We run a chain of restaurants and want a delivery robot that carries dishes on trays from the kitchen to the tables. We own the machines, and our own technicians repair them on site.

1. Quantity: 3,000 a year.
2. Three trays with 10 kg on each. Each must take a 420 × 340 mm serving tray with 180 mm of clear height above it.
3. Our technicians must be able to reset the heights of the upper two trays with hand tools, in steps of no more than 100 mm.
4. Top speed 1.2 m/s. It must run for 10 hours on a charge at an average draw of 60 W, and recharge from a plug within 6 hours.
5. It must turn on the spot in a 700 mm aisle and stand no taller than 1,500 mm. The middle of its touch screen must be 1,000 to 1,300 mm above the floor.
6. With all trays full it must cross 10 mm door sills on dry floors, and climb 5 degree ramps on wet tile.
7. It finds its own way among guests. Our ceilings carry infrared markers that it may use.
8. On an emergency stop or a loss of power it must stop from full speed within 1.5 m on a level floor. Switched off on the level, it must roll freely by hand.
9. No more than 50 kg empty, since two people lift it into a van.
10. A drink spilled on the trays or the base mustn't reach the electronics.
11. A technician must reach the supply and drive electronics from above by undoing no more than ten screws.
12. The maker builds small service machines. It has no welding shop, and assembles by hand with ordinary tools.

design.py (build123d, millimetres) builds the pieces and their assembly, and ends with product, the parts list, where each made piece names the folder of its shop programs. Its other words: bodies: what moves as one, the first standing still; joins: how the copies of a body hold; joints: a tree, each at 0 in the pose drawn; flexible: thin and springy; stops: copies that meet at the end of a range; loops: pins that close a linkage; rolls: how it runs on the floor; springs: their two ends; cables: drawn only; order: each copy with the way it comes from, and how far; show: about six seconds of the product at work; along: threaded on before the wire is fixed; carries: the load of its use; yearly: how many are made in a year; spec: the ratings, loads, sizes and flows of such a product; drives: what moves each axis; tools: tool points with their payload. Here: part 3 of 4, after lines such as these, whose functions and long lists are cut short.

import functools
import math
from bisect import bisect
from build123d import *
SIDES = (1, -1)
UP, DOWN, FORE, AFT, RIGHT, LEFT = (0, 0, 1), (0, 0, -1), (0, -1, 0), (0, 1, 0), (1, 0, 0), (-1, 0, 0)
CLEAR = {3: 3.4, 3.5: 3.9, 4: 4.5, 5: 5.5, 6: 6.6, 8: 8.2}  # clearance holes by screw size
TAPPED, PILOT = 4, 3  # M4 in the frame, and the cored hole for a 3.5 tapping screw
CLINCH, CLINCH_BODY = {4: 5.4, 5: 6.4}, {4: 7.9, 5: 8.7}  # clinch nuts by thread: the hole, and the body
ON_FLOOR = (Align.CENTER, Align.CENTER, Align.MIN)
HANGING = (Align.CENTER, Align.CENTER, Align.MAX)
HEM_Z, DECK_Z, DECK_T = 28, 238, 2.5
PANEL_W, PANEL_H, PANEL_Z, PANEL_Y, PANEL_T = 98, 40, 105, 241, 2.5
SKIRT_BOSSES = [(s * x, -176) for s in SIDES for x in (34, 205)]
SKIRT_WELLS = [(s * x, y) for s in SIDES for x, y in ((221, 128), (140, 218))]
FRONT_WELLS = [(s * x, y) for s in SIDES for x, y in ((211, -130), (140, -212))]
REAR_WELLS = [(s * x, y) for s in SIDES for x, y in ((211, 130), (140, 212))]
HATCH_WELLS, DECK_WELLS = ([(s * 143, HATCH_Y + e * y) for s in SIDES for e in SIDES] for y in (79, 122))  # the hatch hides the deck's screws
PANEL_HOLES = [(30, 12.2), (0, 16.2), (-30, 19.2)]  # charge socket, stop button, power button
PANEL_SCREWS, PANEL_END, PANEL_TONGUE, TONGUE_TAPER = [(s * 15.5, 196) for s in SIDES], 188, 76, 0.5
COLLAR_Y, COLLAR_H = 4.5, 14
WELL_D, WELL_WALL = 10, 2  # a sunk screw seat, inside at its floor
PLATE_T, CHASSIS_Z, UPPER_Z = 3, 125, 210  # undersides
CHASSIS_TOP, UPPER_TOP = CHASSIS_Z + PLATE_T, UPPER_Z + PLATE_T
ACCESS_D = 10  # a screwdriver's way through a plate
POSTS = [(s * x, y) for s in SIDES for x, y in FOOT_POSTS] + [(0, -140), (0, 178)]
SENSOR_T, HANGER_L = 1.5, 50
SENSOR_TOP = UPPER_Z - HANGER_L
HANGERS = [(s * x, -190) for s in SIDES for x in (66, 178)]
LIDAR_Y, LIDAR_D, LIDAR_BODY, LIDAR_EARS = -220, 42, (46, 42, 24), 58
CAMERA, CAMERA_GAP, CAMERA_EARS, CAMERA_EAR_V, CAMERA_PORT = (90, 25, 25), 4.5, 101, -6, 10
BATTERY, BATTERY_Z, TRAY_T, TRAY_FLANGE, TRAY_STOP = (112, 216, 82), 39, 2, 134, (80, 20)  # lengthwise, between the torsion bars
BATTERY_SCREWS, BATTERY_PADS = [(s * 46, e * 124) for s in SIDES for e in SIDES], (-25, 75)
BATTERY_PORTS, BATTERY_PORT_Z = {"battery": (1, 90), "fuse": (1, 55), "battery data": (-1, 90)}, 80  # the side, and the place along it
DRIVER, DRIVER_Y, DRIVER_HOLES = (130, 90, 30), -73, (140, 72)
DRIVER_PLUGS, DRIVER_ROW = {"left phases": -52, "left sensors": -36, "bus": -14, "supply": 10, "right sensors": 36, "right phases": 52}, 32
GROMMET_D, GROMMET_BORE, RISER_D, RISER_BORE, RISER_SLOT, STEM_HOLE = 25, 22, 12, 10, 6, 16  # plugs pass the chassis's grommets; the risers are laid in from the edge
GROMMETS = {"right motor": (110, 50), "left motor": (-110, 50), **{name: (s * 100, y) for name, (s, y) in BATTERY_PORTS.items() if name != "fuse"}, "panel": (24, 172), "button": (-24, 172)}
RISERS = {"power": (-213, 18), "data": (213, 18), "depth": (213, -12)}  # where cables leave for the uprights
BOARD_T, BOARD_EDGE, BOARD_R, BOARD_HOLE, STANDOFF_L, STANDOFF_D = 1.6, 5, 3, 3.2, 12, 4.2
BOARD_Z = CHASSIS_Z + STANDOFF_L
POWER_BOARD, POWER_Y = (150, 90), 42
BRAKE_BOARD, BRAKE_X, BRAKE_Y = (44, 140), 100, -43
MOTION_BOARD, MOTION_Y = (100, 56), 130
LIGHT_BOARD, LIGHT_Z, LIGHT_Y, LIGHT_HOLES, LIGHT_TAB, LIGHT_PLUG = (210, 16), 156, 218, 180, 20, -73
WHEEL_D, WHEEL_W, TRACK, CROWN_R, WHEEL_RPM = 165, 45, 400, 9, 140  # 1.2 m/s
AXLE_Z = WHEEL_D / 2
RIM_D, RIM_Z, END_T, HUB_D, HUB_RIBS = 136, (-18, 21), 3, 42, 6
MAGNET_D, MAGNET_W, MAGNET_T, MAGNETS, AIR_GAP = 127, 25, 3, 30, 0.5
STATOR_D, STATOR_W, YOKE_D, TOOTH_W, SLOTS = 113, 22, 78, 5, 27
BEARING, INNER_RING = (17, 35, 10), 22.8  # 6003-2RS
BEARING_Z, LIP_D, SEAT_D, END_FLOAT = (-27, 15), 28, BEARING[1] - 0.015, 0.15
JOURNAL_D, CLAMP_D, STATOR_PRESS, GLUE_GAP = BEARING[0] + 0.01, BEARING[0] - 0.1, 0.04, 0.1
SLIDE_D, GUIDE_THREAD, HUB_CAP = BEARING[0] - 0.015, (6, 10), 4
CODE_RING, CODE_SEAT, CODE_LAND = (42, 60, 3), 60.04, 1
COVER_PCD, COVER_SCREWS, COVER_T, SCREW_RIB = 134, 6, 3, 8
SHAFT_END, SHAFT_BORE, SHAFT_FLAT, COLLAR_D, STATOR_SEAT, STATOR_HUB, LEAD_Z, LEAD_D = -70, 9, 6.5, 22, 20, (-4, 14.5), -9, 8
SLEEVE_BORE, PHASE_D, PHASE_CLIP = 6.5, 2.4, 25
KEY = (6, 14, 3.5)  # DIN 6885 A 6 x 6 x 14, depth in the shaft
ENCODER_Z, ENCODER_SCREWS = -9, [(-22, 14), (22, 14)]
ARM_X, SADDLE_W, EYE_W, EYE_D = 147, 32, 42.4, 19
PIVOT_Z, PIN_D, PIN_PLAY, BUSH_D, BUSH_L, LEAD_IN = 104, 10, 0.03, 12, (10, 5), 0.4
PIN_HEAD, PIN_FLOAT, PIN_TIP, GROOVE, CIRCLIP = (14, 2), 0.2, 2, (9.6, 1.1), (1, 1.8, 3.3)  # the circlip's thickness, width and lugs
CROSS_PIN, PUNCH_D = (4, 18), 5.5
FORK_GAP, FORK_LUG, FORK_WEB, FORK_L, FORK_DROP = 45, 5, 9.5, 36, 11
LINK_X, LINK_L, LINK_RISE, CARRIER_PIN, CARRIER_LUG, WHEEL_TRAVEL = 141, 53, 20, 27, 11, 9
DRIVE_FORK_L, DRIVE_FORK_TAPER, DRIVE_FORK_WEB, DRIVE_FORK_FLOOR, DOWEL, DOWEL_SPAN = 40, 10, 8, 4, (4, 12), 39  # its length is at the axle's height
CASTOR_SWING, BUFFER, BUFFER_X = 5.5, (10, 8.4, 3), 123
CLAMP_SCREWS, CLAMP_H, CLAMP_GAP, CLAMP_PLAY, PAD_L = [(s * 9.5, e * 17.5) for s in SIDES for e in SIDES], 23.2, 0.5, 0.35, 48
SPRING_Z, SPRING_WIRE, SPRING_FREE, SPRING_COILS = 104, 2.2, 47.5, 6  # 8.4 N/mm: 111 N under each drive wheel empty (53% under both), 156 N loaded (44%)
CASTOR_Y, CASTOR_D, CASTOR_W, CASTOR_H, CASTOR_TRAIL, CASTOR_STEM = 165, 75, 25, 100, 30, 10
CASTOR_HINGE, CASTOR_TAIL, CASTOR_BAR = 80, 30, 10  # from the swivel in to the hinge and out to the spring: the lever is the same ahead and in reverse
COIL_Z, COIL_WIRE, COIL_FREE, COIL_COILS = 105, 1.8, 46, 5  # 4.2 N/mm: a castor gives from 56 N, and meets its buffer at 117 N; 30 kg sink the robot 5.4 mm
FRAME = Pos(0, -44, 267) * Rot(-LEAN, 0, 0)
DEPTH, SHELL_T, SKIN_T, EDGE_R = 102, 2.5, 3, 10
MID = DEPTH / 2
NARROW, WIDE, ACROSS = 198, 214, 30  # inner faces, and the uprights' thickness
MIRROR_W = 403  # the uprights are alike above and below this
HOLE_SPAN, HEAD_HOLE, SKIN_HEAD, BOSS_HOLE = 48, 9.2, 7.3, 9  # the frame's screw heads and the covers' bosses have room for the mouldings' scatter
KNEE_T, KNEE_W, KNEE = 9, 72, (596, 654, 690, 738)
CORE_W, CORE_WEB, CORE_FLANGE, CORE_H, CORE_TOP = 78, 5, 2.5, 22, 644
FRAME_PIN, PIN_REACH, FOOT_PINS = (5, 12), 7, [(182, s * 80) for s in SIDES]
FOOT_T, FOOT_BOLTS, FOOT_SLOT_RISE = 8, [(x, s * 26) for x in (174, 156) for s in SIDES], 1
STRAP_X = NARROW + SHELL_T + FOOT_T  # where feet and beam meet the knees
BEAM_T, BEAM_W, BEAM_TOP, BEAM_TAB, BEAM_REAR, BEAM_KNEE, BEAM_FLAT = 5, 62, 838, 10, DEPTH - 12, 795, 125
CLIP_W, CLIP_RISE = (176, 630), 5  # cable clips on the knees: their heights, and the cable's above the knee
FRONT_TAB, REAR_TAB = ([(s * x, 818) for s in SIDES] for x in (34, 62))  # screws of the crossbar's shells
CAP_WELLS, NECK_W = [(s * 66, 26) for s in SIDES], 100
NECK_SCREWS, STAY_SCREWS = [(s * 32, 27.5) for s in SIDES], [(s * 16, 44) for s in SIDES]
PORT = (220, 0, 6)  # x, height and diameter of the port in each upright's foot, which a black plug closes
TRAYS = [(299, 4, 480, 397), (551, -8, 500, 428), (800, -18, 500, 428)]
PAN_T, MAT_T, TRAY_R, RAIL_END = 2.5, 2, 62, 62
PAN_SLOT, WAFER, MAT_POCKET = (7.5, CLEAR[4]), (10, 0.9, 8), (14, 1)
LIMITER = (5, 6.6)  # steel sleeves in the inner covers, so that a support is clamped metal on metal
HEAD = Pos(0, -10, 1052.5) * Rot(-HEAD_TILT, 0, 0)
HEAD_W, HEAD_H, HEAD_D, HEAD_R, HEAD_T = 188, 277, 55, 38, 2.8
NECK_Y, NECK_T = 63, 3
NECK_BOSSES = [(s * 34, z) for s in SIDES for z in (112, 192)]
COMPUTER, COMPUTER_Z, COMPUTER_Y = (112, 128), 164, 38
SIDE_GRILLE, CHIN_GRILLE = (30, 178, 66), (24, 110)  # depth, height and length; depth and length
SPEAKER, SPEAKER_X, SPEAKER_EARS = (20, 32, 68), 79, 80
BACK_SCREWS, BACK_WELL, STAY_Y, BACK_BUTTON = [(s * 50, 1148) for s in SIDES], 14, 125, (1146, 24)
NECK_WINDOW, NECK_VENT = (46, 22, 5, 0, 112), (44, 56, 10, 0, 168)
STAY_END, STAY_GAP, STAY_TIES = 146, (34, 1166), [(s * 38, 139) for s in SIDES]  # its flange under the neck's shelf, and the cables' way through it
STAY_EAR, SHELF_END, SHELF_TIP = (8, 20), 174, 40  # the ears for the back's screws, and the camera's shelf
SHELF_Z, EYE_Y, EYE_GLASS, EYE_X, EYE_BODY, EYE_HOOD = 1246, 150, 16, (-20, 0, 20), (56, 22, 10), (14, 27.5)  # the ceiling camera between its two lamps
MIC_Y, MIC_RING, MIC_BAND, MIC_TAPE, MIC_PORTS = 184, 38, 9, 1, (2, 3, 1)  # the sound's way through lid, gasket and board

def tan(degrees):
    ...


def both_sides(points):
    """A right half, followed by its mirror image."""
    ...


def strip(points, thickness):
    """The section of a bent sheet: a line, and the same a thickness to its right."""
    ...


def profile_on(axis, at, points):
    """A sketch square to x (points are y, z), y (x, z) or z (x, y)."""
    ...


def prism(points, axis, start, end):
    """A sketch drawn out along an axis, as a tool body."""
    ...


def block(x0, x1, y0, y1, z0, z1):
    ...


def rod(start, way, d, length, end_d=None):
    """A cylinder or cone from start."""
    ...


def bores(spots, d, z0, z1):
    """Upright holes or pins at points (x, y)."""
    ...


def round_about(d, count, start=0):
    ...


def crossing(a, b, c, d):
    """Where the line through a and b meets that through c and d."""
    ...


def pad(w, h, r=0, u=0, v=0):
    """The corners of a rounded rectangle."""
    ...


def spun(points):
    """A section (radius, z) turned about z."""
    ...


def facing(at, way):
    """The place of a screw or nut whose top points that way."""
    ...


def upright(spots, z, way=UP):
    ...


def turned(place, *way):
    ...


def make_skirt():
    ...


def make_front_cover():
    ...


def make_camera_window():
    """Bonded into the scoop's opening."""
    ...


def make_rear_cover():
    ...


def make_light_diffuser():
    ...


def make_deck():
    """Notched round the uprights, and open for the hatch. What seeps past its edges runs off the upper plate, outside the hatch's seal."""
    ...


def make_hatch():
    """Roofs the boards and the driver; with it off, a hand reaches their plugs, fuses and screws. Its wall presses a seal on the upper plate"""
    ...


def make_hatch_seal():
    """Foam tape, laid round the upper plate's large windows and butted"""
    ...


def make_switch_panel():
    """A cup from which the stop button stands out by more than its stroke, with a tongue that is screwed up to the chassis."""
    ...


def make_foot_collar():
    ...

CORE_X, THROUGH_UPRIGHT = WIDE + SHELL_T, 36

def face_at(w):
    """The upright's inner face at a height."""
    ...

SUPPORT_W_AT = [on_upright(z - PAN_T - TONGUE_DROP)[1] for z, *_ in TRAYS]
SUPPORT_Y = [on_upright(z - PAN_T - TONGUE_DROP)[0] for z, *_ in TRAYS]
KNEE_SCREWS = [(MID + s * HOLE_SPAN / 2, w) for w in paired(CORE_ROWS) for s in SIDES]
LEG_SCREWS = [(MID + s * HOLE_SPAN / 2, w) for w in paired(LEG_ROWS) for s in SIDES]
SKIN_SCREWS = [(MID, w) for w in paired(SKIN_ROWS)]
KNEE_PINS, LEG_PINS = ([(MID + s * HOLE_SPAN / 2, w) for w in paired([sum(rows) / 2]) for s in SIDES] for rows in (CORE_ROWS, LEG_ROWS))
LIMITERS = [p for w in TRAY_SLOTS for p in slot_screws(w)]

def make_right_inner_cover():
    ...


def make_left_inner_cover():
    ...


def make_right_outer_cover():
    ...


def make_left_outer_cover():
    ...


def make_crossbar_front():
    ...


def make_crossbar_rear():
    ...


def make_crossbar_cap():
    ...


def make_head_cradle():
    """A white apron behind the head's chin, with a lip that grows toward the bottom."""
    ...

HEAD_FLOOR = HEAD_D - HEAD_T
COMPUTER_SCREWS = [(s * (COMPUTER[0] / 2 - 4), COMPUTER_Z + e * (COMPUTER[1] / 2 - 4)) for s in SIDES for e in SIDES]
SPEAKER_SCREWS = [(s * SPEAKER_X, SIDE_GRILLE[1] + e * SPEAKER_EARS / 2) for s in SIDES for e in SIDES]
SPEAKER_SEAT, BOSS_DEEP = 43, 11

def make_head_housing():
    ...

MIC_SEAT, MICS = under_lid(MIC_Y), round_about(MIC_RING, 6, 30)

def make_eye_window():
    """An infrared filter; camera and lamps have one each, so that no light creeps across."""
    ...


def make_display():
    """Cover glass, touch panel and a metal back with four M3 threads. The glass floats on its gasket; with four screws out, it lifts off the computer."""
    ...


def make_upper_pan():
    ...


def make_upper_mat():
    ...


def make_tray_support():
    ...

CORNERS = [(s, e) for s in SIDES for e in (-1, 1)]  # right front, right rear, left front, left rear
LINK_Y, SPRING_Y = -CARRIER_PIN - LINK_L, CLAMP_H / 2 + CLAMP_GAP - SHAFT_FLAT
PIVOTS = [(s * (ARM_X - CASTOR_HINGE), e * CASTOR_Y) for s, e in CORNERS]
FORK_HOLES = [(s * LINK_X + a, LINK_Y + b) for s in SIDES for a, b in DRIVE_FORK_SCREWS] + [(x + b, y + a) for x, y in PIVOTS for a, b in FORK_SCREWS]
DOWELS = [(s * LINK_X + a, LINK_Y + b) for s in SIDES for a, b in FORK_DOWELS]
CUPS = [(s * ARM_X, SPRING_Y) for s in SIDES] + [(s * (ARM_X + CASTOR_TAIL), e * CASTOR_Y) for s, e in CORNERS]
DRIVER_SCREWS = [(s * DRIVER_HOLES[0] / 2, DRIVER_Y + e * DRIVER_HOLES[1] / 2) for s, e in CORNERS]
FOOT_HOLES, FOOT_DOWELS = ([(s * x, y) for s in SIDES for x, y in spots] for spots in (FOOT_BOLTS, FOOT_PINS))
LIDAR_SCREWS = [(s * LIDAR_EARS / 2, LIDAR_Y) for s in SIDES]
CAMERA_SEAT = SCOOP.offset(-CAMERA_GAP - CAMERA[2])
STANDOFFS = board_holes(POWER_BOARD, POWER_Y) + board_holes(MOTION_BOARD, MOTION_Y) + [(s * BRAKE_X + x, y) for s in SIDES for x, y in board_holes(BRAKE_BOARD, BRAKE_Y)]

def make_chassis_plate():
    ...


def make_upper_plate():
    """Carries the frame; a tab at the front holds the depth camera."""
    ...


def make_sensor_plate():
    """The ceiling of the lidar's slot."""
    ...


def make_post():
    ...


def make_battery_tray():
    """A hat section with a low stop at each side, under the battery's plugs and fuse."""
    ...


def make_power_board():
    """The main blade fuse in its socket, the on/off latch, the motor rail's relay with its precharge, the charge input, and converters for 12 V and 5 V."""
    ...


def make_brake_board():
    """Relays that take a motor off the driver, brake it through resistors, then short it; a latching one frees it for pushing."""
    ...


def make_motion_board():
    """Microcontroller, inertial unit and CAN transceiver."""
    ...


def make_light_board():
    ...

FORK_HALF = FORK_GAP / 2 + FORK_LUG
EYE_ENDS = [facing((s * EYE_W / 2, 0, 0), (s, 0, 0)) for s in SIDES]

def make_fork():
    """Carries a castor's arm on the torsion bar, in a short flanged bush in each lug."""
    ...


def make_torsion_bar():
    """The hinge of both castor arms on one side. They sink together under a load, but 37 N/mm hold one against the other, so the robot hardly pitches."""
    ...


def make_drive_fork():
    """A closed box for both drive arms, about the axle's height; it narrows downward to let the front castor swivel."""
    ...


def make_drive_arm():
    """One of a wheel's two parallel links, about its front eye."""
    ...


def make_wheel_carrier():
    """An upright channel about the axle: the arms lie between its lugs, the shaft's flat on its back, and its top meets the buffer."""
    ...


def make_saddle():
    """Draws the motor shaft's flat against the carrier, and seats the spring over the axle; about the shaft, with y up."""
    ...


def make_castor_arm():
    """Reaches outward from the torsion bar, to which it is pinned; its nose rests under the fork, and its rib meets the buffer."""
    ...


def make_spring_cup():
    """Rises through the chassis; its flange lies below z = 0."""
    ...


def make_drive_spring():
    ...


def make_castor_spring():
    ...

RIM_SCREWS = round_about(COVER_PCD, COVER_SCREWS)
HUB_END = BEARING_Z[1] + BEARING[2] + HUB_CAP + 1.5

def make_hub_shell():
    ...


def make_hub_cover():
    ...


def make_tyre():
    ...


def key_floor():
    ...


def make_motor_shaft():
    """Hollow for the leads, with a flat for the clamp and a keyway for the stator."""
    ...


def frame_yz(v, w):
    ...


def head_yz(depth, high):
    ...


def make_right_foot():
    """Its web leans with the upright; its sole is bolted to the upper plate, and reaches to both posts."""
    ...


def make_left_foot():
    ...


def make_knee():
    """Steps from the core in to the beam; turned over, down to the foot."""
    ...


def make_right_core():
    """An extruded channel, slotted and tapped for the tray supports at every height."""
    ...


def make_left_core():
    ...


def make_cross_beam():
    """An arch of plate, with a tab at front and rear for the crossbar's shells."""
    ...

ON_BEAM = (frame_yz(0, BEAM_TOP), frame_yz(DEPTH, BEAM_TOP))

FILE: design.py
EYE_SCREWS = [(0, EYE_Y + s * 16) for s in SIDES]
HEAD_SEATS = [HEAD * facing((x, NECK_Y + NECK_T, z), AFT) for x, z in NECK_BOSSES]
STAY_TOP = SHELF_Z - NECK_T


def make_neck():
    """Stands on the beam, carries the head, and ends in a shelf for the ceiling camera."""
    back, r, end = (head_yz(NECK_Y, 0), head_yz(NECK_Y, HEAD_H)), 2 * NECK_T, SHELF_END
    line = [frame_yz(NECK_SCREWS[0][1] + 8, BEAM_TOP), (*crossing(*back, *ON_BEAM), r), (*crossing(*back, (0, SHELF_Z), (1, SHELF_Z)), r), (end, SHELF_Z)]
    with BuildPart() as neck:
        extrude(profile_on("x", 0, strip(line, NECK_T)), NECK_W / 2, RIGHT, both=True)
        corners = [[(s * NECK_W / 2, STAY_Y), (s * SHELF_TIP, end), (s * NECK_W / 2, end)] for s in SIDES]
        extrude([profile_on("z", SHELF_Z, cut) for cut in corners], NECK_T, DOWN, mode=Mode.SUBTRACT)
        extrude([HEAD * profile_on("y", NECK_Y, pad(*window)) for window in (NECK_WINDOW, NECK_VENT)], NECK_T, turned(HEAD, *AFT), mode=Mode.SUBTRACT)
        for places, d in (([FRAME * at for at in upright(NECK_SCREWS, BEAM_TOP)], CLINCH[5]), (HEAD_SEATS, CLEAR[3.5]), (upright(STAY_TIES, SHELF_Z), CLEAR[4]), (upright(EYE_SCREWS, SHELF_Z), 3)):
            with Locations(*places):
                Hole(d / 2, NECK_T)
    return neck.part


def make_neck_stay():
    """Props the neck's shelf, which makes a triangle of the two; the head's back is screwed to it."""
    r, (gap, low) = 2 * NECK_T, STAY_GAP
    line = [frame_yz(STAY_SCREWS[0][1] - 7, BEAM_TOP), (*crossing((STAY_Y, 0), (STAY_Y, 1), *ON_BEAM), r), (STAY_Y, STAY_TOP - NECK_T, NECK_T), (STAY_END, STAY_TOP - NECK_T)]
    access = [(x, crossing(head_yz(0, z), head_yz(1, z), (STAY_Y - NECK_T / 2, 0), (STAY_Y - NECK_T / 2, 1))[1]) for x, z in NECK_BOSSES]
    with BuildPart() as stay:
        extrude(profile_on("x", 0, strip(line, -NECK_T)), NECK_W / 2, RIGHT, both=True)
        extrude([profile_on("y", STAY_Y, pad(2 * STAY_EAR[0], STAY_EAR[1], 5, x, z)) for x, z in BACK_SCREWS], NECK_T, FORE)
        extrude(profile_on("y", STAY_END, both_sides([(gap / 2, low, 8), (gap / 2, SHELF_Z)])), STAY_END - STAY_Y + NECK_T, FORE, mode=Mode.SUBTRACT)
        for places, d in (([FRAME * at for at in upright(STAY_SCREWS, BEAM_TOP)], CLINCH[5]), ([facing((x, STAY_Y, z), AFT) for x, z in BACK_SCREWS] + upright(STAY_TIES, STAY_TOP), CLINCH[4]),
                          ([facing((x, STAY_Y, z), AFT) for x, z in access], ACCESS_D)):
            with Locations(*places):
                Hole(d / 2, NECK_T)
    return stay.part


# ---- Standard parts

def hexagon(across_flats, z0, z1, turn=0):
    return prism(round_about(across_flats / math.cos(math.pi / 6), 6, turn), "z", z0, z1)


@functools.cache
def make_screw(name):
    """A button head (ISO7380), cap head (ISO4762) or pan-head tapping screw, by its name."""
    kind, size = name.split()
    d, length = (float(n) for n in size.lstrip("M").split("x"))
    wide, high, key = {"ISO7380": {3: (5.7, 1.65, 2), 4: (7.6, 2.2, 2.5), 5: (9.5, 2.75, 3), 6: (10.5, 3.3, 4)}, "ISO4762": {5: (8.5, 5, 4), 6: (10, 6, 5)},
                       "TAPPING": {2.9: (5.5, 2.4, 2), 3.5: (6.6, 2.9, 2.5)}}[kind][d]
    tip, lead = (0.1 * d, 0.8 * d) if kind == "TAPPING" else (0.39 * d, 0.11 * d)
    head = {"ISO7380": [(wide / 2, 0.15 * high), (0.44 * wide, 0.5 * high), (0.21 * wide, high)], "ISO4762": [(wide / 2, 0.9 * high), (0.45 * wide, high)], "TAPPING": [(wide / 2, 0.58 * high), (0.34 * wide, high)]}[kind]
    with BuildPart() as screw:
        revolve(profile_on("y", 0, [(0, -length), (tip, -length), (d / 2, lead - length), (d / 2, 0), (wide / 2, 0), *head, (0, high)]), Axis.Z)
        add(hexagon(key, 0.42 * high, high), mode=Mode.SUBTRACT)
    return screw.part


def make_skin_screw(length):
    """ISO 7050 countersunk tapping screw ST3.5; its top lies at z = 0."""
    r, head = 3.5 / 2, SKIN_HEAD / 2
    with BuildPart() as screw:
        revolve(profile_on("y", 0, [(0, -length), (0.35, -length), (r, 2.8 - length), (r, r - head), (head, 0), (0, 0)]), Axis.Z)
        add([block(-1.8, 1.8, -0.4, 0.4, -1.4, 0), block(-0.4, 0.4, -1.8, 1.8, -1.4, 0)], mode=Mode.SUBTRACT)
    return screw.part


@functools.cache
def make_nut(d, across_flats, high, with_insert=0):
    with BuildPart() as nut:
        add(hexagon(across_flats, 0, high))
        add(spun([(0, 0), (across_flats / 2, 0), (0.6 * across_flats, 0.08 * across_flats), (0.6 * across_flats, high - 0.08 * across_flats), (across_flats / 2, high), (0, high)]), mode=Mode.INTERSECT)
        if with_insert:
            add(rod((0, 0, high), UP, 0.94 * across_flats, with_insert - high, 0.8 * across_flats))
        Cylinder(d / 2, 30, mode=Mode.SUBTRACT)
    return nut.part


def make_sleeve(inside, outside, length):
    """A ring, sleeve or clinch standoff or, without a bore, a cap."""
    with BuildPart() as sleeve:
        Cylinder(outside / 2, length, align=ON_FLOOR)
        if inside:
            Cylinder(inside / 2, length, align=ON_FLOOR, mode=Mode.SUBTRACT)
    return sleeve.part


@functools.cache
def make_clinch_nut(d):
    with BuildPart() as nut:
        Cylinder(CLINCH_BODY[d] / 2, 2, align=ON_FLOOR)
        Cylinder(CLINCH[d] / 2, 0.9, align=HANGING)
        Hole(d / 2)
    return nut.part


def make_cable_clip():
    """A self-adhesive nylon clip; the cable runs along y."""
    with BuildPart() as clip:
        Box(14, 14, 1.5, align=ON_FLOOR)
        Box(5, 6, CLIP_RISE, align=ON_FLOOR)
        with Locations(facing((0, 0, CLIP_RISE), AFT)):
            Cylinder(3.6, 6)
            Hole(2.55)
        with Locations((0, 0, CLIP_RISE)):
            Box(3, 6, 4, align=ON_FLOOR, mode=Mode.SUBTRACT)
    return clip.part


def make_hanger():
    with BuildPart() as standoff:
        add(hexagon(5.5, 0, HANGER_L, 30))
        add(bores([(0, 0)], 3, 0, 8) + bores([(0, 0)], 3, HANGER_L - 8, HANGER_L), mode=Mode.SUBTRACT)
    return standoff.part


PIN_GROOVE = 2 * FORK_HALF + PIN_FLOAT


def make_pivot_pin():
    """A clevis pin with a groove for a circlip; its head seats on z = 0, and it clamps nothing."""
    r, (wide, high), (root, groove) = (PIN_D - PIN_PLAY) / 2, PIN_HEAD, GROOVE
    far, tip = PIN_GROOVE + groove, PIN_GROOVE + groove + PIN_TIP
    with BuildPart() as pin:
        revolve(profile_on("y", 0, [(0, -high), (wide / 2, -high, 0.5), (wide / 2, 0), (r, 0), (r, PIN_GROOVE), (root / 2, PIN_GROOVE), (root / 2, far), (r, far), (r, tip - 0.8), (r - 0.5, tip), (0, tip)]), Axis.Z)
    return pin.part


def make_circlip():
    (thick, back, lug), r = CIRCLIP, GROOVE[0] / 2
    with BuildPart() as ring:
        with BuildSketch():
            with Locations((0, 0.2 * back)):
                Circle(r + 0.8 * back)
            with Locations((0, -0.6 * r)):
                Rectangle(8.4, r + lug, align=(Align.CENTER, Align.MAX))
            Circle(r + lug, mode=Mode.INTERSECT)
            Circle(r, mode=Mode.SUBTRACT)
            Rectangle(2.4, 2 * (r + lug), align=(Align.CENTER, Align.MAX), mode=Mode.SUBTRACT)
            with Locations(*((s * 2.7, -6) for s in SIDES)):
                Circle(1.5 / 2, mode=Mode.SUBTRACT)
        extrude(amount=thick)
    return ring.part


def make_bush(length):
    """Its length counts the flange."""
    end = 1 - length
    with BuildPart() as bush:
        revolve(profile_on("y", 0, [(PIN_D / 2, end), (BUSH_D / 2 - 0.45, end), (BUSH_D / 2, end + 0.8), (BUSH_D / 2, 0), (9, 0), (9, 1, 0.2), (PIN_D / 2 + 0.3, 1), (PIN_D / 2, 0.7)]), Axis.Z)
    return bush.part


def make_tray_screw():
    """M4 with a wafer head."""
    (wide, high, length), r = WAFER, TAPPED / 2
    with BuildPart() as screw:
        revolve(profile_on("y", 0, [(0, -length), (r - 0.44, -length), (r, 0.44 - length), (r, 0), (wide / 2, 0), (wide / 2, high, 0.5), (0, high)]), Axis.Z)
        add(hexagon(2, high - 2, high), mode=Mode.SUBTRACT)
    return screw.part


def make_grommet(hole, bore, slot=0):
    """A nylon snap bushing, held by four barbed fingers; an open one has a slot toward +x."""
    r, inside = hole / 2, bore / 2
    with BuildPart() as grommet:
        revolve(profile_on("y", 0, [(inside, -PLATE_T - 3), (r - 0.3, -PLATE_T - 3), (r + 0.4, -PLATE_T - 0.5), (r + 0.4, -PLATE_T - 0.1), (r - 0.1, -PLATE_T - 0.1), (r - 0.1, 0), (r + 1.5, 0), (r + 1.5, 1.5, 0.6), (inside, 1.5, 0.6)]), Axis.Z)
        add([block(-hole, hole, -0.6, 0.6, -7, -0.3), block(-0.6, 0.6, -hole, hole, -7, -0.3)], mode=Mode.SUBTRACT)
        if slot:
            add(block(0, hole, -slot / 2, slot / 2, -7, 2), mode=Mode.SUBTRACT)
    return grommet.part


def make_port_plug():
    """A nylon hole plug with four barbed fingers."""
    r, grip = PORT[2] / 2, -SHELL_T - 0.2
    with BuildPart() as plug:
        revolve(profile_on("y", 0, [(0, 0), (r - 0.8, 0), (r - 0.8, grip - 2), (r - 0.3, grip - 2), (r + 0.35, grip - 0.3), (r + 0.35, grip), (r - 0.05, grip), (r - 0.05, 0), (r + 1.25, 0), (r + 1.25, 0.8, 0.5), (0, 0.8)]), Axis.Z)
        add([block(-4, 4, -0.5, 0.5, -6, -0.2), block(-0.5, 0.5, -4, 4, -6, -0.2)], mode=Mode.SUBTRACT)
    return plug.part


def make_buffer():
    with BuildPart() as buffer:
        add(rod((0, 0, 0), DOWN, BUFFER[0], BUFFER[2], BUFFER[1]))
    return buffer.part


def make_key():
    with BuildPart() as key:
        extrude(key_floor(), KEY[0], AFT)
    return key.part


# ---- Stem castor 75 x 25, M10 x 25: its head seats at z = 0, and it trails toward +x

CASTOR_HEAD, CASTOR_CUP, CASTOR_SHEET, CASTOR_KING, CASTOR_HUB, CASTOR_AXLE, STEM_L = 44, 5, 2.5, 12, 29, 8, 25
CASTOR_CENTRE = (CASTOR_TRAIL, 0, CASTOR_D / 2 - CASTOR_H)


def make_castor_head():
    under, king = -CASTOR_CUP - CASTOR_SHEET - 0.4, CASTOR_KING / 2
    with BuildPart() as head:
        add(spun([(0, under - 2), (king + 2.5, under - 2), (king + 2.5, under), (king, under), (king, -CASTOR_CUP), (CASTOR_HEAD / 2, -CASTOR_CUP), (CASTOR_HEAD / 2, 0, 2.5),
                  (CASTOR_STEM / 2, 0), (CASTOR_STEM / 2, STEM_L - 1), (CASTOR_STEM / 2 - 1, STEM_L), (0, STEM_L)]))
    return head.part


def make_castor_fork():
    top = -CASTOR_CUP - 0.2
    with BuildPart() as fork:
        with BuildSketch(Plane.XY.offset(top)):
            Circle(CASTOR_HEAD / 2)
            Rectangle(CASTOR_HEAD * 0.7, CASTOR_HUB + 2 * CASTOR_SHEET)
            Circle(CASTOR_KING / 2 + 0.1, mode=Mode.SUBTRACT)
        extrude(amount=-CASTOR_SHEET)
        for s in SIDES:
            with BuildSketch(Plane.XZ.offset(s * (CASTOR_HUB + CASTOR_SHEET) / 2)):
                with Locations((0, top - CASTOR_SHEET / 2)):
                    Rectangle(CASTOR_HEAD * 0.7, CASTOR_SHEET)
                with Locations(CASTOR_CENTRE[::2]):
                    Circle(CASTOR_AXLE * 1.3)
                make_hull()
            extrude(amount=CASTOR_SHEET / 2, both=True)
        with Locations(Location(CASTOR_CENTRE, (90, 0, 0))):
            Cylinder(CASTOR_AXLE * 0.85, CASTOR_HUB + 2 * CASTOR_SHEET + CASTOR_AXLE * 0.8)  # the axle's heads
            Cylinder(CASTOR_AXLE * 0.85, CASTOR_HUB, mode=Mode.SUBTRACT)
            Cylinder(CASTOR_AXLE / 2, CASTOR_HUB)
    return fork.part


def make_castor_wheel():
    with BuildPart() as wheel:
        with Locations(Location(CASTOR_CENTRE, (90, 0, 0))):
            Cylinder(CASTOR_D / 2, CASTOR_W)
            fillet(wheel.edges().filter_by(GeomType.CIRCLE), CASTOR_W * 0.2)
            Cylinder(CASTOR_D * 0.37, CASTOR_W, mode=Mode.SUBTRACT)
            Cylinder(CASTOR_D * 0.37, CASTOR_W * 0.5)
            Cylinder(CASTOR_AXLE * 1.15, CASTOR_HUB - 0.4)
            Cylinder(CASTOR_AXLE / 2 + 0.1, CASTOR_HUB, mode=Mode.SUBTRACT)
    return wheel.part


# ---- The hub motor's bought parts

def stator_laminations():
    with BuildSketch(Plane.XY.offset(-STATOR_W / 2)) as stack:
        Circle(STATOR_D / 2)
        Circle(STATOR_D / 2 - 2.5, mode=Mode.SUBTRACT)
        with PolarLocations(STATOR_D / 2, SLOTS, 180 / SLOTS):
            Rectangle(8, 2, mode=Mode.SUBTRACT)
        with PolarLocations(0, SLOTS):
            Rectangle(STATOR_D / 2 - 1, TOOTH_W, align=(Align.MIN, Align.CENTER))
        Circle(YOKE_D / 2)
        Circle(YOKE_D / 2 - 6, mode=Mode.SUBTRACT)
    return stack.sketch


def make_stator():
    """A stack of 27 teeth on a keyed spider; its Hall sensors lie in the slots, and aren't drawn."""
    with BuildPart() as stator:
        extrude(stator_laminations(), STATOR_W, UP)
        add(bores([(0, 0)], YOKE_D - 10, STATOR_HUB[0], 0) + bores([(0, 0)], 32, *STATOR_HUB) + bores(ENCODER_SCREWS, 7, ENCODER_Z, 0))
        add(bores([(0, 0)], STATOR_SEAT, -20, 20) + bores(round_about(50, 3, 210)[:2], 11, -20, 20) + bores(ENCODER_SCREWS, 3, ENCODER_Z, -2), mode=Mode.SUBTRACT)
        add(block(-KEY[0] / 2, KEY[0] / 2, 0, STATOR_SEAT / 2 + 2.8, -20, 20), mode=Mode.SUBTRACT)
    return stator.part


def make_winding():
    """A coil on each tooth, and the ring that joins them."""
    with BuildPart() as winding:
        with PolarLocations(0, SLOTS):
            add(prism(pad(8.6, STATOR_W + 7, 3), "x", YOKE_D / 2 + 1, STATOR_D / 2 - 3.5) - block(0, 60, -TOOTH_W / 2, TOOTH_W / 2, -STATOR_W / 2, STATOR_W / 2))
        add(spun(pad(5, 2, 0, YOKE_D / 2, -STATOR_W / 2 - 1.5)))
    return winding.part


def make_magnet_ring():
    """Thirty magnets bonded in a steel ring."""
    inside = STATOR_D / 2 + AIR_GAP
    with BuildPart() as rotor:
        with BuildSketch():
            Circle((MAGNET_D - GLUE_GAP) / 2)
            Circle(inside + MAGNET_T, mode=Mode.SUBTRACT)
            with PolarLocations(inside, MAGNETS):
                Rectangle(MAGNET_T + 1, 11, align=(Align.MIN, Align.CENTER))
        extrude(amount=MAGNET_W / 2, both=True)
    return rotor.part


def make_encoder_board():
    """Carries the code ring's read head."""
    with BuildPart() as board:
        add(spun(pad(13, BOARD_T, 0, 25.5, ENCODER_Z - BOARD_T / 2)) & block(-40, 40, 8, 40, -20, 0))
        add(block(6, 14, 21, 28, ENCODER_Z - 4, ENCODER_Z - 1))
        add(bores(ENCODER_SCREWS, 3.2, -20, 0), mode=Mode.SUBTRACT)
    return board.part


# ---- Supply, drives and sensors

BATTERY_SOCKET = (2, 17, 10)


def make_battery():
    """On its sides: keyed sockets for power and data, and the cap of its blade fuse. All three are reached from below."""
    with BuildPart() as battery:
        Box(*BATTERY, align=ON_FLOOR)
        fillet(battery.edges().filter_by(Axis.Z), 6)
        with Locations(*((s * (BATTERY[0] + BATTERY_SOCKET[0]) / 2, y, BATTERY_PORT_Z - BATTERY_Z) for s, y in BATTERY_PORTS.values())):
            Box(*BATTERY_SOCKET)
    return battery.part


def make_battery_pad():
    """Foam of 6 mm, as squeezed by a third."""
    with BuildPart() as foam:
        Box(BATTERY[0] - 10, 20, CHASSIS_Z - BATTERY_Z - BATTERY[2], align=HANGING)
    return foam.part


def make_driver():
    """A finned case on a flange, with sockets for both motors, the supply and the bus."""
    wide, long, high = DRIVER
    with BuildPart() as driver:
        add([prism(pad(DRIVER_HOLES[0] + 10, long, 3), "z", 0, 2), prism(pad(wide - 6, long, 2), "z", 0, high)])
        add([block(x - 2.5, x + 2.5, -50, 20, high - 5, high) for x in range(-48, 49, 8)], mode=Mode.SUBTRACT)
        add([prism(pad(14, 12, 0, x, DRIVER_ROW), "z", high, high + 4) for x in DRIVER_PLUGS.values()])
        add(bores([(x, y - DRIVER_Y) for x, y in DRIVER_SCREWS], CLEAR[3], 0, 2), mode=Mode.SUBTRACT)
    return driver.part


def make_lidar():
    with BuildPart() as lidar:
        add([prism(pad(*LIDAR_BODY[:2], 8), "z", 0, LIDAR_BODY[2]), prism(pad(LIDAR_EARS + 9, 12, 4), "z", 0, 7)])
        revolve(profile_on("y", 0, [(0, 0), (0, -24), (LIDAR_D / 2 - 1.5, -24, 3), (LIDAR_D / 2, 0)]), Axis.Z)
        add(bores([(x, 0) for x, _ in LIDAR_SCREWS], 3, 0, 7), mode=Mode.SUBTRACT)
    return lidar.part


def make_depth_camera():
    """Two lenses and a projector, and a USB-C socket in its right end; z is the way it looks."""
    wide, high, deep = CAMERA
    with BuildPart() as camera:
        add([prism(pad(wide, high, 9), "z", 0, deep), prism(pad(CAMERA_EARS + 9, 10, 4, 0, CAMERA_EAR_V), "z", 0, 3)])
        add(bores([(-25, 0), (0, 0), (25, 0)], 9, deep - 1, deep) + bores([(s * CAMERA_EARS / 2, CAMERA_EAR_V) for s in SIDES], CLEAR[3], 0, 3), mode=Mode.SUBTRACT)
        add(prism(pad(8.4, 2.6, 1.2, CAMERA_EAR_V, CAMERA_PORT), "x", wide / 2 - 8, wide / 2), mode=Mode.SUBTRACT)
    return camera.part


HEAD_PLUGS = {"power": -16, "mic": -8, "eye": 0, "depth": 8, "data": 16}


def make_computer():
    """A board with a finned heat spreader toward the screen, and a row of sockets toward the neck."""
    with BuildPart() as computer:
        add(prism(pad(*COMPUTER, 3, 0, COMPUTER_Z), "y", COMPUTER_Y, COMPUTER_Y + BOARD_T))
        add([block(-42, 42, COMPUTER_Y - 7, COMPUTER_Y, 135, 210)] + [block(x - 1, x + 1, COMPUTER_Y - 20, COMPUTER_Y - 6, 135, 210) for x in range(-40, 41, 8)])
        add([block(x - 3.5, x + 3.5, COMPUTER_Y + 1, COMPUTER_Y + 9, NECK_WINDOW[4] - 6, NECK_WINDOW[4] + 6) for x in HEAD_PLUGS.values()])
        add([rod((x, COMPUTER_Y, z), AFT, 3.2, BOARD_T) for x, z in COMPUTER_SCREWS], mode=Mode.SUBTRACT)
    return computer.part


def make_speaker():
    """A closed box whose cone faces +x; its ears lie on y = 0."""
    wide, deep, long = SPEAKER
    middle = SIDE_GRILLE[0] - SPEAKER_SEAT
    with BuildPart() as speaker:
        add([prism(pad(deep, long, 6, middle), "x", -wide / 2, wide / 2), prism(pad(9, SPEAKER_EARS + 8, 4), "y", -2, 0)])
        add([prism(pad(deep - 6, long - 8, 12, middle), "x", wide / 2 - 2, wide / 2)] + [rod((0, 0, e * SPEAKER_EARS / 2), FORE, 3.2, 2) for e in SIDES], mode=Mode.SUBTRACT)
    return speaker.part


def make_front_camera():
    with BuildPart() as camera:
        add([block(-5, 5, 0, 6, -5, 5), rod((0, 0, 0), FORE, 5.6, 1.4)])
    return camera.part


def make_antenna():
    with BuildPart() as antenna:
        add(prism(pad(40, 12, 2), "y", -0.5, 0))
    return antenna.part


def make_ceiling_camera():
    """A lens between two infrared lamps, each in a hood that reaches up to its window."""
    (wide, long, high), (d, reach) = EYE_BODY, EYE_HOOD
    with BuildPart() as camera:
        add([prism(pad(wide, long, 2), "z", 0, high), prism(pad(9, 40, 4), "z", 0, 2), *bores([(x, 0) for x in EYE_X], d, 0, reach)])
        add(bores([(x, 0) for x in EYE_X], d - 2, reach - 2, reach) + bores([(0, y - EYE_Y) for _, y in EYE_SCREWS], CLEAR[3], 0, 2), mode=Mode.SUBTRACT)
    return camera.part


MIC_SOCKET = (10, 6, 4)


def make_microphones():
    """Six capsules and a socket under a round board, whose flat top lies on z = 0; each capsule listens through a port in it."""
    with BuildPart() as mics:
        Cylinder((MIC_RING + MIC_BAND) / 2, BOARD_T, align=HANGING)
        with Locations(*upright(MICS, 0)):
            Hole(MIC_PORTS[2] / 2, BOARD_T)
        with Locations(*upright(MICS, -BOARD_T)):
            Box(3.8, 3, 1.1, align=HANGING)
        with Locations((0, 0, -BOARD_T)):
            Box(*MIC_SOCKET, align=HANGING)
    return mics.part


# ---- In the switch panel: each seats on z = 0 and faces +z

STOP_RISE, STOP_TRAVEL, STOP_DEEP, BUTTON_TRAVEL, BUTTON_DEEP, SOCKET_DEEP, TAB_L = 27, 4, 28, 2.5, 30, 14, 6


def make_stop_body():
    with BuildPart() as body:
        revolve(profile_on("y", 0, [(0, -9.5), (8, -9.5), (8, 0), (10, 0), (10, 5, 1.2), (6.7, 5), (6.7, 0), (0, 0)]), Axis.Z)
    return body.part


def make_stop_head():
    with BuildPart() as head:
        revolve(profile_on("y", 0, [(0, 4.2), (6.55, 4.2), (6.55, 13), (15, 13, 1.5), (15, STOP_RISE, 7), (0, STOP_RISE)]), Axis.Z)
    return head.part


def make_stop_contacts():
    with BuildPart() as contacts:
        add([prism(pad(20, 20, 2), "z", -15.5, -9.5)] + [prism(pad(8.5, 17.8, 0, s * 4.4), "z", -STOP_DEEP, -15.5) for s in SIDES])
        add([prism(pad(2.8, 0.5, 0, s * 4.4, e * 6.7), "z", -STOP_DEEP - TAB_L, -STOP_DEEP) for s, e in CORNERS])
    return contacts.part


def make_button_body():
    with BuildPart() as body:
        revolve(profile_on("y", 0, [(0, -BUTTON_DEEP), (8.5, -BUTTON_DEEP), (8.5, -16), (9.5, -16), (9.5, 0), (11, 0), (11, 1.2), (10.2, 2), (7.35, 2), (7.35, -3.1), (0, -3.1)]), Axis.Z)
        add([prism(pad(0.5, 2.8, 0, x), "z", -BUTTON_DEEP - 7, -BUTTON_DEEP) for x in (-4.75, 0, 4.75)])
    return body.part


def make_button_cap():
    with BuildPart() as cap:
        revolve(profile_on("y", 0, [(0, -0.5), (7.25, -0.5), (7.25, 2.3, 0.25), (0, 2.3)]), Axis.Z)
    return cap.part


def make_charge_socket():
    """For a 5.5 x 2.5 barrel plug."""
    with BuildPart() as socket:
        revolve(profile_on("y", 0, [(0, -SOCKET_DEEP), (6, -SOCKET_DEEP), (6, 0), (6.9, 0), (6.9, 1.5), (6.4, 2), (3.15, 2), (3.15, -8), (1.225, -8), (1.225, 1, 0.7), (0, 1)]), Axis.Z)
        add([prism(pad(2.2, 0.4, 0, 0, y), "z", -SOCKET_DEEP - 4.5, -SOCKET_DEEP) for y in (-4, 0, 4)])
    return socket.part


# ---- Where the pieces stand; right comes before left

def sided(s):
    return Rot(0, 0, 90 - 90 * s)


def from_inside(spots, x):
    """Screws that go outward into both uprights; x gives the face under the head at each height."""
    return [FRAME * facing((s * x(w), v, w), (-s, 0, 0)) for s in SIDES for v, w in spots]


DRIVE_FORKS = [Pos(s * LINK_X, LINK_Y, AXLE_Z) * sided(s) for s in SIDES]
ARMS = [Pos(s * LINK_X, LINK_Y, AXLE_Z + e * LINK_RISE) for s in SIDES for e in SIDES]
CARRIERS = [Pos(s * LINK_X, 0, AXLE_Z) * Rot(0, 90 - 90 * s, 0) for s in SIDES]
SADDLES = [Pos(s * ARM_X, 0, AXLE_Z) * Rot(90, 0, 0) for s in SIDES]
WHEELS = [Plane((s * TRACK / 2, 0, AXLE_Z), x_dir=(0, 0, s), z_dir=(s, 0, 0)).location for s in SIDES]
FORKS = [Pos(x, y, PIVOT_Z) * Rot(0, 0, 90 * e) for (x, y), (_, e) in zip(PIVOTS, CORNERS)]
CASTOR_ARMS = [Pos(x, y, PIVOT_Z) * Rot(0, 0, -90 * s) for (x, y), (s, _) in zip(PIVOTS, CORNERS)]
CASTORS = [Pos(s * ARM_X, e * CASTOR_Y, CASTOR_H) * Rot(0, 0, 90) for s, e in CORNERS]
BARS = [Pos(x, 0, PIVOT_Z) * Rot(90, 0, 0) for x, _ in PIVOTS[::2]]
EYES = [at * Pos(0, y) for at in ARMS for y in (0, LINK_L)]
LUGS = [facing((s * FORK_GAP / 2, 0, 0), (-s, 0, 0)) for s in SIDES]
PINS = [Pos(s * LINK_X, y, AXLE_Z + e * LINK_RISE) * sided(s) * facing((-FORK_HALF, 0, 0), RIGHT) for s in SIDES for y in (LINK_Y, -CARRIER_PIN) for e in SIDES]

FRAME_PINS = [*upright(FOOT_DOWELS, UPPER_TOP + FOOT_T, DOWN), *from_inside(KNEE_PINS, lambda w: CORE_X + CORE_WEB + PIN_REACH), *from_inside(LEG_PINS, lambda w: STRAP_X + PIN_REACH)]
BUFFERS = [(s * BUFFER_X, -SHAFT_FLAT - FORK_WEB / 2) for s in SIDES] + [(s * BUFFER_X, e * CASTOR_Y) for s, e in CORNERS]
PORT_FACE = (WIDE + ACROSS - PORT[0] - PORT[2] / 2 - 1.25) * tan(1)
KNEES = [FRAME * Pos(0, MID, MIRROR_W) * sided(s) * Rot(flip, 0, 0) * Pos(0, -MID, -MIRROR_W) for s in SIDES for flip in (0, 180)]
PANS = [Pos(0, y, z) for z, y, *_ in TRAYS]
SUPPORTS = [Pos(s * face_at(w), y, tray[0] - PAN_T) * sided(s) for tray, y, w in zip(TRAYS, SUPPORT_Y, SUPPORT_W_AT) for s in SIDES]
CHARGE_AT, STOP_AT, BUTTON_AT = (facing((x, PANEL_Y, PANEL_Z), AFT) for x, _ in PANEL_HOLES)
BEHIND_PANEL = Pos(0, 0, -PANEL_T) * Rot(180, 0, 0)
ON_CAMERA_TAB = CAMERA_SEAT.location
MIC_BOARD = MIC_SEAT * Pos(0, 0, -MIC_TAPE)
PANEL_SEAT = CHASSIS_Z - PANEL_T - TONGUE_TAPER * (PANEL_SCREWS[0][1] - PANEL_END) / (PANEL_Y - 1 - PANEL_END)
ANTENNAS = [(s * 30, 254) for s in SIDES]
KNEE_FACE, RISER_V = CORE_X + CORE_WEB + KNEE_T, {"power": (66, 48), "data": (66, 48), "depth": (36, 37)}  # each cable's place in the upright, and on the beam
CLIPS = [FRAME * Plane((s * KNEE_FACE, RISER_V[name][0], w), x_dir=AFT, z_dir=(s, 0, 0)).location for name, (x, _) in RISERS.items() for s in [math.copysign(1, x)] for w in CLIP_W]
PHASE_CLIPS = [at * Pos(0, -PHASE_CLIP, STATOR_HUB[0]) * Rot(180, 0, 0) for at in WHEELS]
SMALL_CLINCHES = [*upright(SKIRT_WELLS, CHASSIS_Z, DOWN), *upright(PANEL_SCREWS, CHASSIS_TOP), *upright(FRONT_WELLS + REAR_WELLS + DECK_WELLS, UPPER_Z, DOWN),
                  *(facing((x, STAY_Y - NECK_T, z), FORE) for x, z in BACK_SCREWS), *upright(STAY_TIES, STAY_TOP - NECK_T, DOWN), *upright(HATCH_WELLS, UPPER_Z, DOWN)]
LARGE_CLINCHES = [*(FRAME * at for at in upright(NECK_SCREWS + STAY_SCREWS, BEAM_TOP + NECK_T)), *upright(BATTERY_SCREWS, CHASSIS_TOP)]
# Screws in wheels, suspension and frame are set with thread locker
SCREWS = {
    "ISO7380 M3x6": ["Board screw", "Light screw", "Camera screw", "Eye screw", "Encoder screw", "Driver screw", "Display screw"], "ISO7380 M3x8": ["Hanger screw", "Lidar screw"], "ISO7380 M3x10": ["Hub screw"],
    "ISO7380 M4x8": ["Skirt screw", "Cover screw", "Deck screw", "Hatch screw", "Panel screw", "Cap screw", "Crossbar screw", "Back screw"], "ISO7380 M4x10": ["Support screw", "Stay screw"], "ISO7380 M4x12": ["Knee screw", "Leg screw"], "ISO7380 M4x16": ["Lower leg screw"],
    "ISO7380 M5x8": ["Battery screw"], "ISO7380 M5x12": ["Fork screw", "Neck screw"], "ISO7380 M6x12": ["Post screw"], "ISO7380 M6x20": ["Foot screw"],
    "ISO4762 M5x30": ["Saddle screw"], "ISO4762 M6x20": ["Foot bolt"],
    "TAPPING 2.9x9.5": ["Computer screw", "Speaker screw"], "TAPPING 3.5x13": ["Shelf screw", "Rear bar screw", "Head screw"]}
SKIN_SCREW_L = {"Skin screw": 16, "Long skin screw": 19}

if __name__ == "__main__":
    screw = {use: make_screw(name) for name, uses in SCREWS.items() for use in uses} | {use: make_skin_screw(length) for use, length in SKIN_SCREW_L.items()}
    fork, drive_fork, drive_arm, carrier, saddle, castor_arm, cup, post = make_fork(), make_drive_fork(), make_drive_arm(), make_wheel_carrier(), make_saddle(), make_castor_arm(), make_spring_cup(), make_post()
    grommet, open_grommet, port_plug, brake_board = make_grommet(GROMMET_D, GROMMET_BORE), make_grommet(RISER_D, RISER_BORE, RISER_SLOT), make_port_plug(), make_brake_board()
    dowel, limiter, sleeve, hub_cap = make_sleeve(2.4, *DOWEL), make_sleeve(*LIMITER, SHELL_T), make_sleeve(SLEEVE_BORE, LEAD_D, 8), make_sleeve(0, LIP_D, HUB_CAP)
    drive_spring, castor_spring, torsion_bar, buffer, hanger = make_drive_spring(), make_castor_spring(), make_torsion_bar(), make_buffer(), make_hanger()
    (bush, short_bush), pivot_pin, circlip, cross_pin, frame_pin = map(make_bush, BUSH_L), make_pivot_pin(), make_circlip(), make_sleeve(2.4, *CROSS_PIN), make_sleeve(3, *FRAME_PIN)
    shell, cover, tyre, shaft, key, stator, winding, magnets, encoder = make_hub_shell(), make_hub_cover(), make_tyre(), make_motor_shaft(), make_key(), make_stator(), make_winding(), make_magnet_ring(), make_encoder_board()
    inner_ring, outer_ring, code_ring = make_sleeve(BEARING[0], INNER_RING, BEARING[2]), make_sleeve(INNER_RING, BEARING[1], BEARING[2]), make_sleeve(*CODE_RING)
    castor_head, castor_fork, castor_wheel = make_castor_head(), make_castor_fork(), make_castor_wheel()
    knee, collar, support, upper_pan, upper_mat, speaker, antenna = make_knee(), make_foot_collar(), make_tray_support(), make_upper_pan(), make_upper_mat(), make_speaker(), make_antenna()
    standoff, tray_screw, clip, battery_pad, eye_window = make_sleeve(3, STANDOFF_D, STANDOFF_L), make_tray_screw(), make_cable_clip(), make_battery_pad(), make_eye_window()
    assembly = Compound(children=[
        Location() * make_chassis_plate(),  # Chassis plate-1
        *[at * standoff for at in upright(STANDOFFS, CHASSIS_Z)],  # Standoff
        *[at * make_clinch_nut(4) for at in SMALL_CLINCHES],  # Small clinch nut
        *[at * make_clinch_nut(5) for at in LARGE_CLINCHES],  # Large clinch nut
        *[at * grommet for at in upright(GROMMETS.values(), CHASSIS_TOP)],  # Grommet
        *[Pos(x, y, UPPER_TOP) * sided(math.copysign(1, x)) * open_grommet for x, y in RISERS.values()],  # Open grommet
        *[at * buffer for at in upright(BUFFERS, CHASSIS_Z)],  # Buffer
        *[at * drive_fork for at in DRIVE_FORKS],  # Drive fork
        *[at * dowel for at in upright(DOWELS, CHASSIS_TOP, DOWN)],  # Spring pin
        *[at * fork for at in FORKS],  # Fork
        *[at * screw["Fork screw"] for at in upright(FORK_HOLES, CHASSIS_TOP)],  # Fork screw
        *[at * end * bush for at in EYES for end in EYE_ENDS],  # Bush
        *[at * lug * short_bush for at in FORKS for lug in LUGS],  # Short bush
        *[at * pivot_pin for at in PINS],  # Pivot pin
        *[at * Pos(0, 0, PIN_GROOVE) * circlip for at in PINS],  # Circlip
        *[at * drive_arm for at in ARMS],  # Drive arm
        *[at * carrier for at in CARRIERS],  # Wheel carrier
        *[at * drive_spring for at in upright(CUPS[:2], SPRING_Z)],  # Drive spring
        *[at * saddle for at in SADDLES],  # Saddle
        *[at * seat * screw["Saddle screw"] for at in SADDLES for seat in upright(CLAMP_SCREWS, SHAFT_FLAT - CLAMP_GAP - CLAMP_H, DOWN)],  # Saddle screw
        *[at * shaft for at in WHEELS],  # Motor shaft
        *[at * key for at in WHEELS],  # Key
        *[at * facing((0, e * SHAFT_BORE / 2, LEAD_Z), (0, e, 0)) * sleeve for at in WHEELS for e in SIDES],  # Lead sleeve
        *[at * stator for at in WHEELS],  # Stator
        *[at * winding for at in WHEELS],  # Winding
        *[at * encoder for at in WHEELS],  # Encoder board
        *[at * seat * screw["Encoder screw"] for at in WHEELS for seat in upright(ENCODER_SCREWS, ENCODER_Z - BOARD_T, DOWN)],  # Encoder screw
        *[at * Pos(0, 0, z) * inner_ring for at in WHEELS for z in BEARING_Z],  # Bearing inner ring
        *[at * Pos(0, 0, z) * outer_ring for at in WHEELS for z in BEARING_Z],  # Bearing outer ring
        *[at * shell for at in WHEELS],  # Hub shell
        *[at * magnets for at in WHEELS],  # Magnet ring
        *[at * tyre for at in WHEELS],  # Tyre
        *[at * cover for at in WHEELS],  # Hub cover
        *[at * Pos(0, 0, HUB_END - HUB_CAP) * hub_cap for at in WHEELS],  # Hub cap
        *[at * Pos(0, 0, RIM_Z[0] + CODE_LAND) * code_ring for at in WHEELS],  # Code ring
        *[at * seat * screw["Hub screw"] for at in WHEELS for seat in upright(RIM_SCREWS, RIM_Z[0] - COVER_T, DOWN)],  # Hub screw
        *[at * castor_arm for at in CASTOR_ARMS],  # Castor arm
        *[at * torsion_bar for at in BARS],  # Torsion bar
        *[at * cross_pin for at in upright(PIVOTS, PIVOT_Z - CROSS_PIN[1] / 2)],  # Cross pin
        *[at * castor_head for at in CASTORS],  # Castor head
        *[at * castor_fork for at in CASTORS],  # Castor fork
        *[at * castor_wheel for at in CASTORS],  # Castor wheel
        *[at * Pos(0, 0, CASTOR_BAR) * make_nut(CASTOR_STEM, 16, 5) for at in CASTORS],  # Castor nut
        *[at * cup for at in upright(CUPS, CHASSIS_Z)],  # Spring cup
        *[at * castor_spring for at in upright(CUPS[2:], COIL_Z)],  # Castor spring
        Pos(0, 0, BATTERY_Z) * make_battery(),  # Battery-1
        *[Pos(0, y, CHASSIS_Z) * battery_pad for y in BATTERY_PADS],  # Battery pad
        Location() * make_battery_tray(),  # Battery tray-1
        *[at * screw["Battery screw"] for at in upright(BATTERY_SCREWS, CHASSIS_Z - TRAY_T, DOWN)],  # Battery screw
        Pos(0, DRIVER_Y, CHASSIS_TOP) * make_driver(),  # Motor driver-1
        *[at * screw["Driver screw"] for at in upright(DRIVER_SCREWS, CHASSIS_TOP + 2)],  # Driver screw
        Pos(0, POWER_Y, BOARD_Z) * make_power_board(),  # Power board-1
        Pos(0, MOTION_Y, BOARD_Z) * make_motion_board(),  # Motion board-1
        *[Pos(s * BRAKE_X, BRAKE_Y, BOARD_Z) * brake_board for s in SIDES],  # Brake board
        *[at * screw["Board screw"] for at in upright(STANDOFFS, BOARD_Z + BOARD_T)],  # Board screw
        Pos(0, LIGHT_Y, LIGHT_Z) * Rot(-90, 0, 0) * make_light_board(),  # Light board-1
        *[facing((s * LIGHT_HOLES / 2, LIGHT_Y + BOARD_T, LIGHT_Z), AFT) * screw["Light screw"] for s in SIDES],  # Light screw
        Location() * make_skirt(),  # Skirt-1
        *[at * screw["Skirt screw"] for at in upright(SKIRT_WELLS, CHASSIS_TOP + WELL_WALL)],  # Skirt screw
        *[at * screw["Shelf screw"] for at in upright(SKIRT_BOSSES, CHASSIS_Z, DOWN)],  # Shelf screw
        Location() * make_switch_panel(),  # Switch panel-1
        *[at * screw["Panel screw"] for at in upright(PANEL_SCREWS, PANEL_SEAT, DOWN)],  # Panel screw
        STOP_AT * make_stop_body(),  # Stop body-1
        STOP_AT * make_stop_head(),  # Stop head-1
        STOP_AT * BEHIND_PANEL * make_sleeve(16, 20, 4),  # Stop nut-1
        STOP_AT * make_stop_contacts(),  # Stop contacts-1
        BUTTON_AT * make_button_body(),  # Power button body-1
        BUTTON_AT * make_button_cap(),  # Power button cap-1
        BUTTON_AT * BEHIND_PANEL * make_nut(19, 22, 3.6),  # Power button nut-1
        CHARGE_AT * make_charge_socket(),  # Charge socket-1
        CHARGE_AT * BEHIND_PANEL * make_nut(12, 14, 4.3),  # Charge socket nut-1
        *[at * post for at in upright(POSTS, CHASSIS_TOP)],  # Post
        *[at * screw["Post screw"] for at in upright(POSTS[4:], UPPER_TOP) + upright(POSTS, CHASSIS_Z, DOWN)],  # Post screw
        *[at * screw["Foot screw"] for at in upright(POSTS[:4], UPPER_TOP + FOOT_T)],  # Foot screw
        Location() * make_upper_plate(),  # Upper plate-1
        Pos(0, 0, UPPER_TOP) * make_hatch_seal(),  # Hatch seal-1
        *[at * hanger for at in upright(HANGERS, SENSOR_TOP)],  # Hanger
        *[at * screw["Hanger screw"] for at in upright(HANGERS, UPPER_TOP) + upright(HANGERS, SENSOR_TOP - SENSOR_T, DOWN)],  # Hanger screw
        Location() * make_sensor_plate(),  # Sensor plate-1
        Pos(0, LIDAR_Y, SENSOR_TOP) * make_lidar(),  # Lidar-1
        *[at * screw["Lidar screw"] for at in upright(LIDAR_SCREWS, SENSOR_TOP - SENSOR_T, DOWN)],  # Lidar screw
        ON_CAMERA_TAB * make_depth_camera(),  # Depth camera-1
        *[ON_CAMERA_TAB * Pos(s * CAMERA_EARS / 2, CAMERA_EAR_V, 3) * screw["Camera screw"] for s in SIDES],  # Camera screw
        Location() * make_front_cover(),  # Front cover-1
        Location() * make_camera_window(),  # Camera window-1
        Location() * make_rear_cover(),  # Rear cover-1
        Location() * make_light_diffuser(),  # Light diffuser-1
        *[at * screw["Cover screw"] for at in upright(FRONT_WELLS + REAR_WELLS, UPPER_TOP + WELL_WALL)],  # Cover screw
        Location() * make_deck(),  # Deck-1
        *[at * screw["Deck screw"] for at in upright(DECK_WELLS, UPPER_TOP + WELL_WALL)],  # Deck screw
        Location() * make_hatch(),  # Hatch-1
        *[at * screw["Hatch screw"] for at in upright(HATCH_WELLS, UPPER_TOP + WELL_WALL)],  # Hatch screw
        Location() * make_right_foot(),  # Right foot-1
        Location() * make_left_foot(),  # Left foot-1
        *[at * screw["Foot bolt"] for at in upright(FOOT_HOLES, UPPER_TOP + FOOT_T)],  # Foot bolt
        *[at * make_nut(6, 10, 5.2, 7) for at in upright(FOOT_HOLES, UPPER_Z, DOWN)],  # Foot nut
        FRAME * make_right_core(),  # Right core-1
        FRAME * make_left_core(),  # Left core-1
        *[at * knee for at in KNEES],  # Knee
        *[at * frame_pin for at in FRAME_PINS],  # Frame pin
        *[at * clip for at in CLIPS + PHASE_CLIPS],  # Cable clip
        *[at * screw["Knee screw"] for at in from_inside(KNEE_SCREWS, lambda w: CORE_X)],  # Knee screw
        *[at * screw["Leg screw"] for at in from_inside(LEG_SCREWS[:4], lambda w: STRAP_X - BEAM_T)],  # Leg screw
        *[at * screw["Lower leg screw"] for at in from_inside(LEG_SCREWS[4:], lambda w: STRAP_X - FOOT_T)],  # Lower leg screw
        FRAME * make_cross_beam(),  # Cross beam-1
        FRAME * make_right_inner_cover(),  # Right inner cover-1
        FRAME * make_left_inner_cover(),  # Left inner cover-1
        *[at * limiter for at in from_inside(LIMITERS, lambda w: face_at(w) + SHELL_T)],  # Limiter
        *[FRAME * facing((s * PORT[0], PORT_FACE, PORT[1]), FORE) * port_plug for s in SIDES],  # Port plug
        FRAME * make_right_outer_cover(),  # Right outer cover-1
        FRAME * make_left_outer_cover(),  # Left outer cover-1
        *[at * screw["Skin screw"] for at in from_inside(SKIN_SCREWS[::2], face_at)],  # Skin screw
        *[at * screw["Long skin screw"] for at in from_inside(SKIN_SCREWS[1::2], face_at)],  # Long skin screw
        *[Pos(s * NARROW, COLLAR_Y, DECK_Z) * sided(s) * collar for s in SIDES],  # Foot collar
        FRAME * make_crossbar_cap(),  # Crossbar cap-1
        *[FRAME * at * screw["Cap screw"] for at in upright(CAP_WELLS, BEAM_TOP + WELL_WALL)],  # Cap screw
        Location() * make_neck(),  # Neck-1
        Location() * make_neck_stay(),  # Neck stay-1
        *[at * screw["Stay screw"] for at in upright(STAY_TIES, SHELF_Z)],  # Stay screw
        *[FRAME * at * screw["Neck screw"] for at in upright(NECK_SCREWS + STAY_SCREWS, BEAM_TOP - BEAM_T, DOWN)],  # Neck screw
        FRAME * make_crossbar_rear(),  # Crossbar rear-1
        *[FRAME * facing((x, BEAM_REAR - BEAM_T, w), FORE) * screw["Rear bar screw"] for x, w in REAR_TAB],  # Rear bar screw
        FRAME * make_crossbar_front(),  # Crossbar front-1
        *[FRAME * facing((x, BEAM_TAB - WELL_WALL, w), FORE) * screw["Crossbar screw"] for x, w in FRONT_TAB],  # Crossbar screw
        FRAME * make_head_cradle(),  # Head cradle-1
        HEAD * make_head_housing(),  # Head housing-1
        *[at * screw["Head screw"] for at in HEAD_SEATS],  # Head screw
        HEAD * make_computer(),  # Computer-1
        *[HEAD * facing((x, COMPUTER_Y, z), FORE) * screw["Computer screw"] for x, z in COMPUTER_SCREWS],  # Computer screw
        *[HEAD * Pos(s * SPEAKER_X, SPEAKER_SEAT, SIDE_GRILLE[1]) * Rot(0, 90 - 90 * s, 0) * speaker for s in SIDES],  # Speaker
        *[HEAD * facing((x, SPEAKER_SEAT - 2, z), FORE) * screw["Speaker screw"] for x, z in SPEAKER_SCREWS],  # Speaker screw
        *[HEAD * Pos(x, HEAD_FLOOR, z) * antenna for x, z in ANTENNAS],  # Antenna
        HEAD * make_display(),  # Display-1
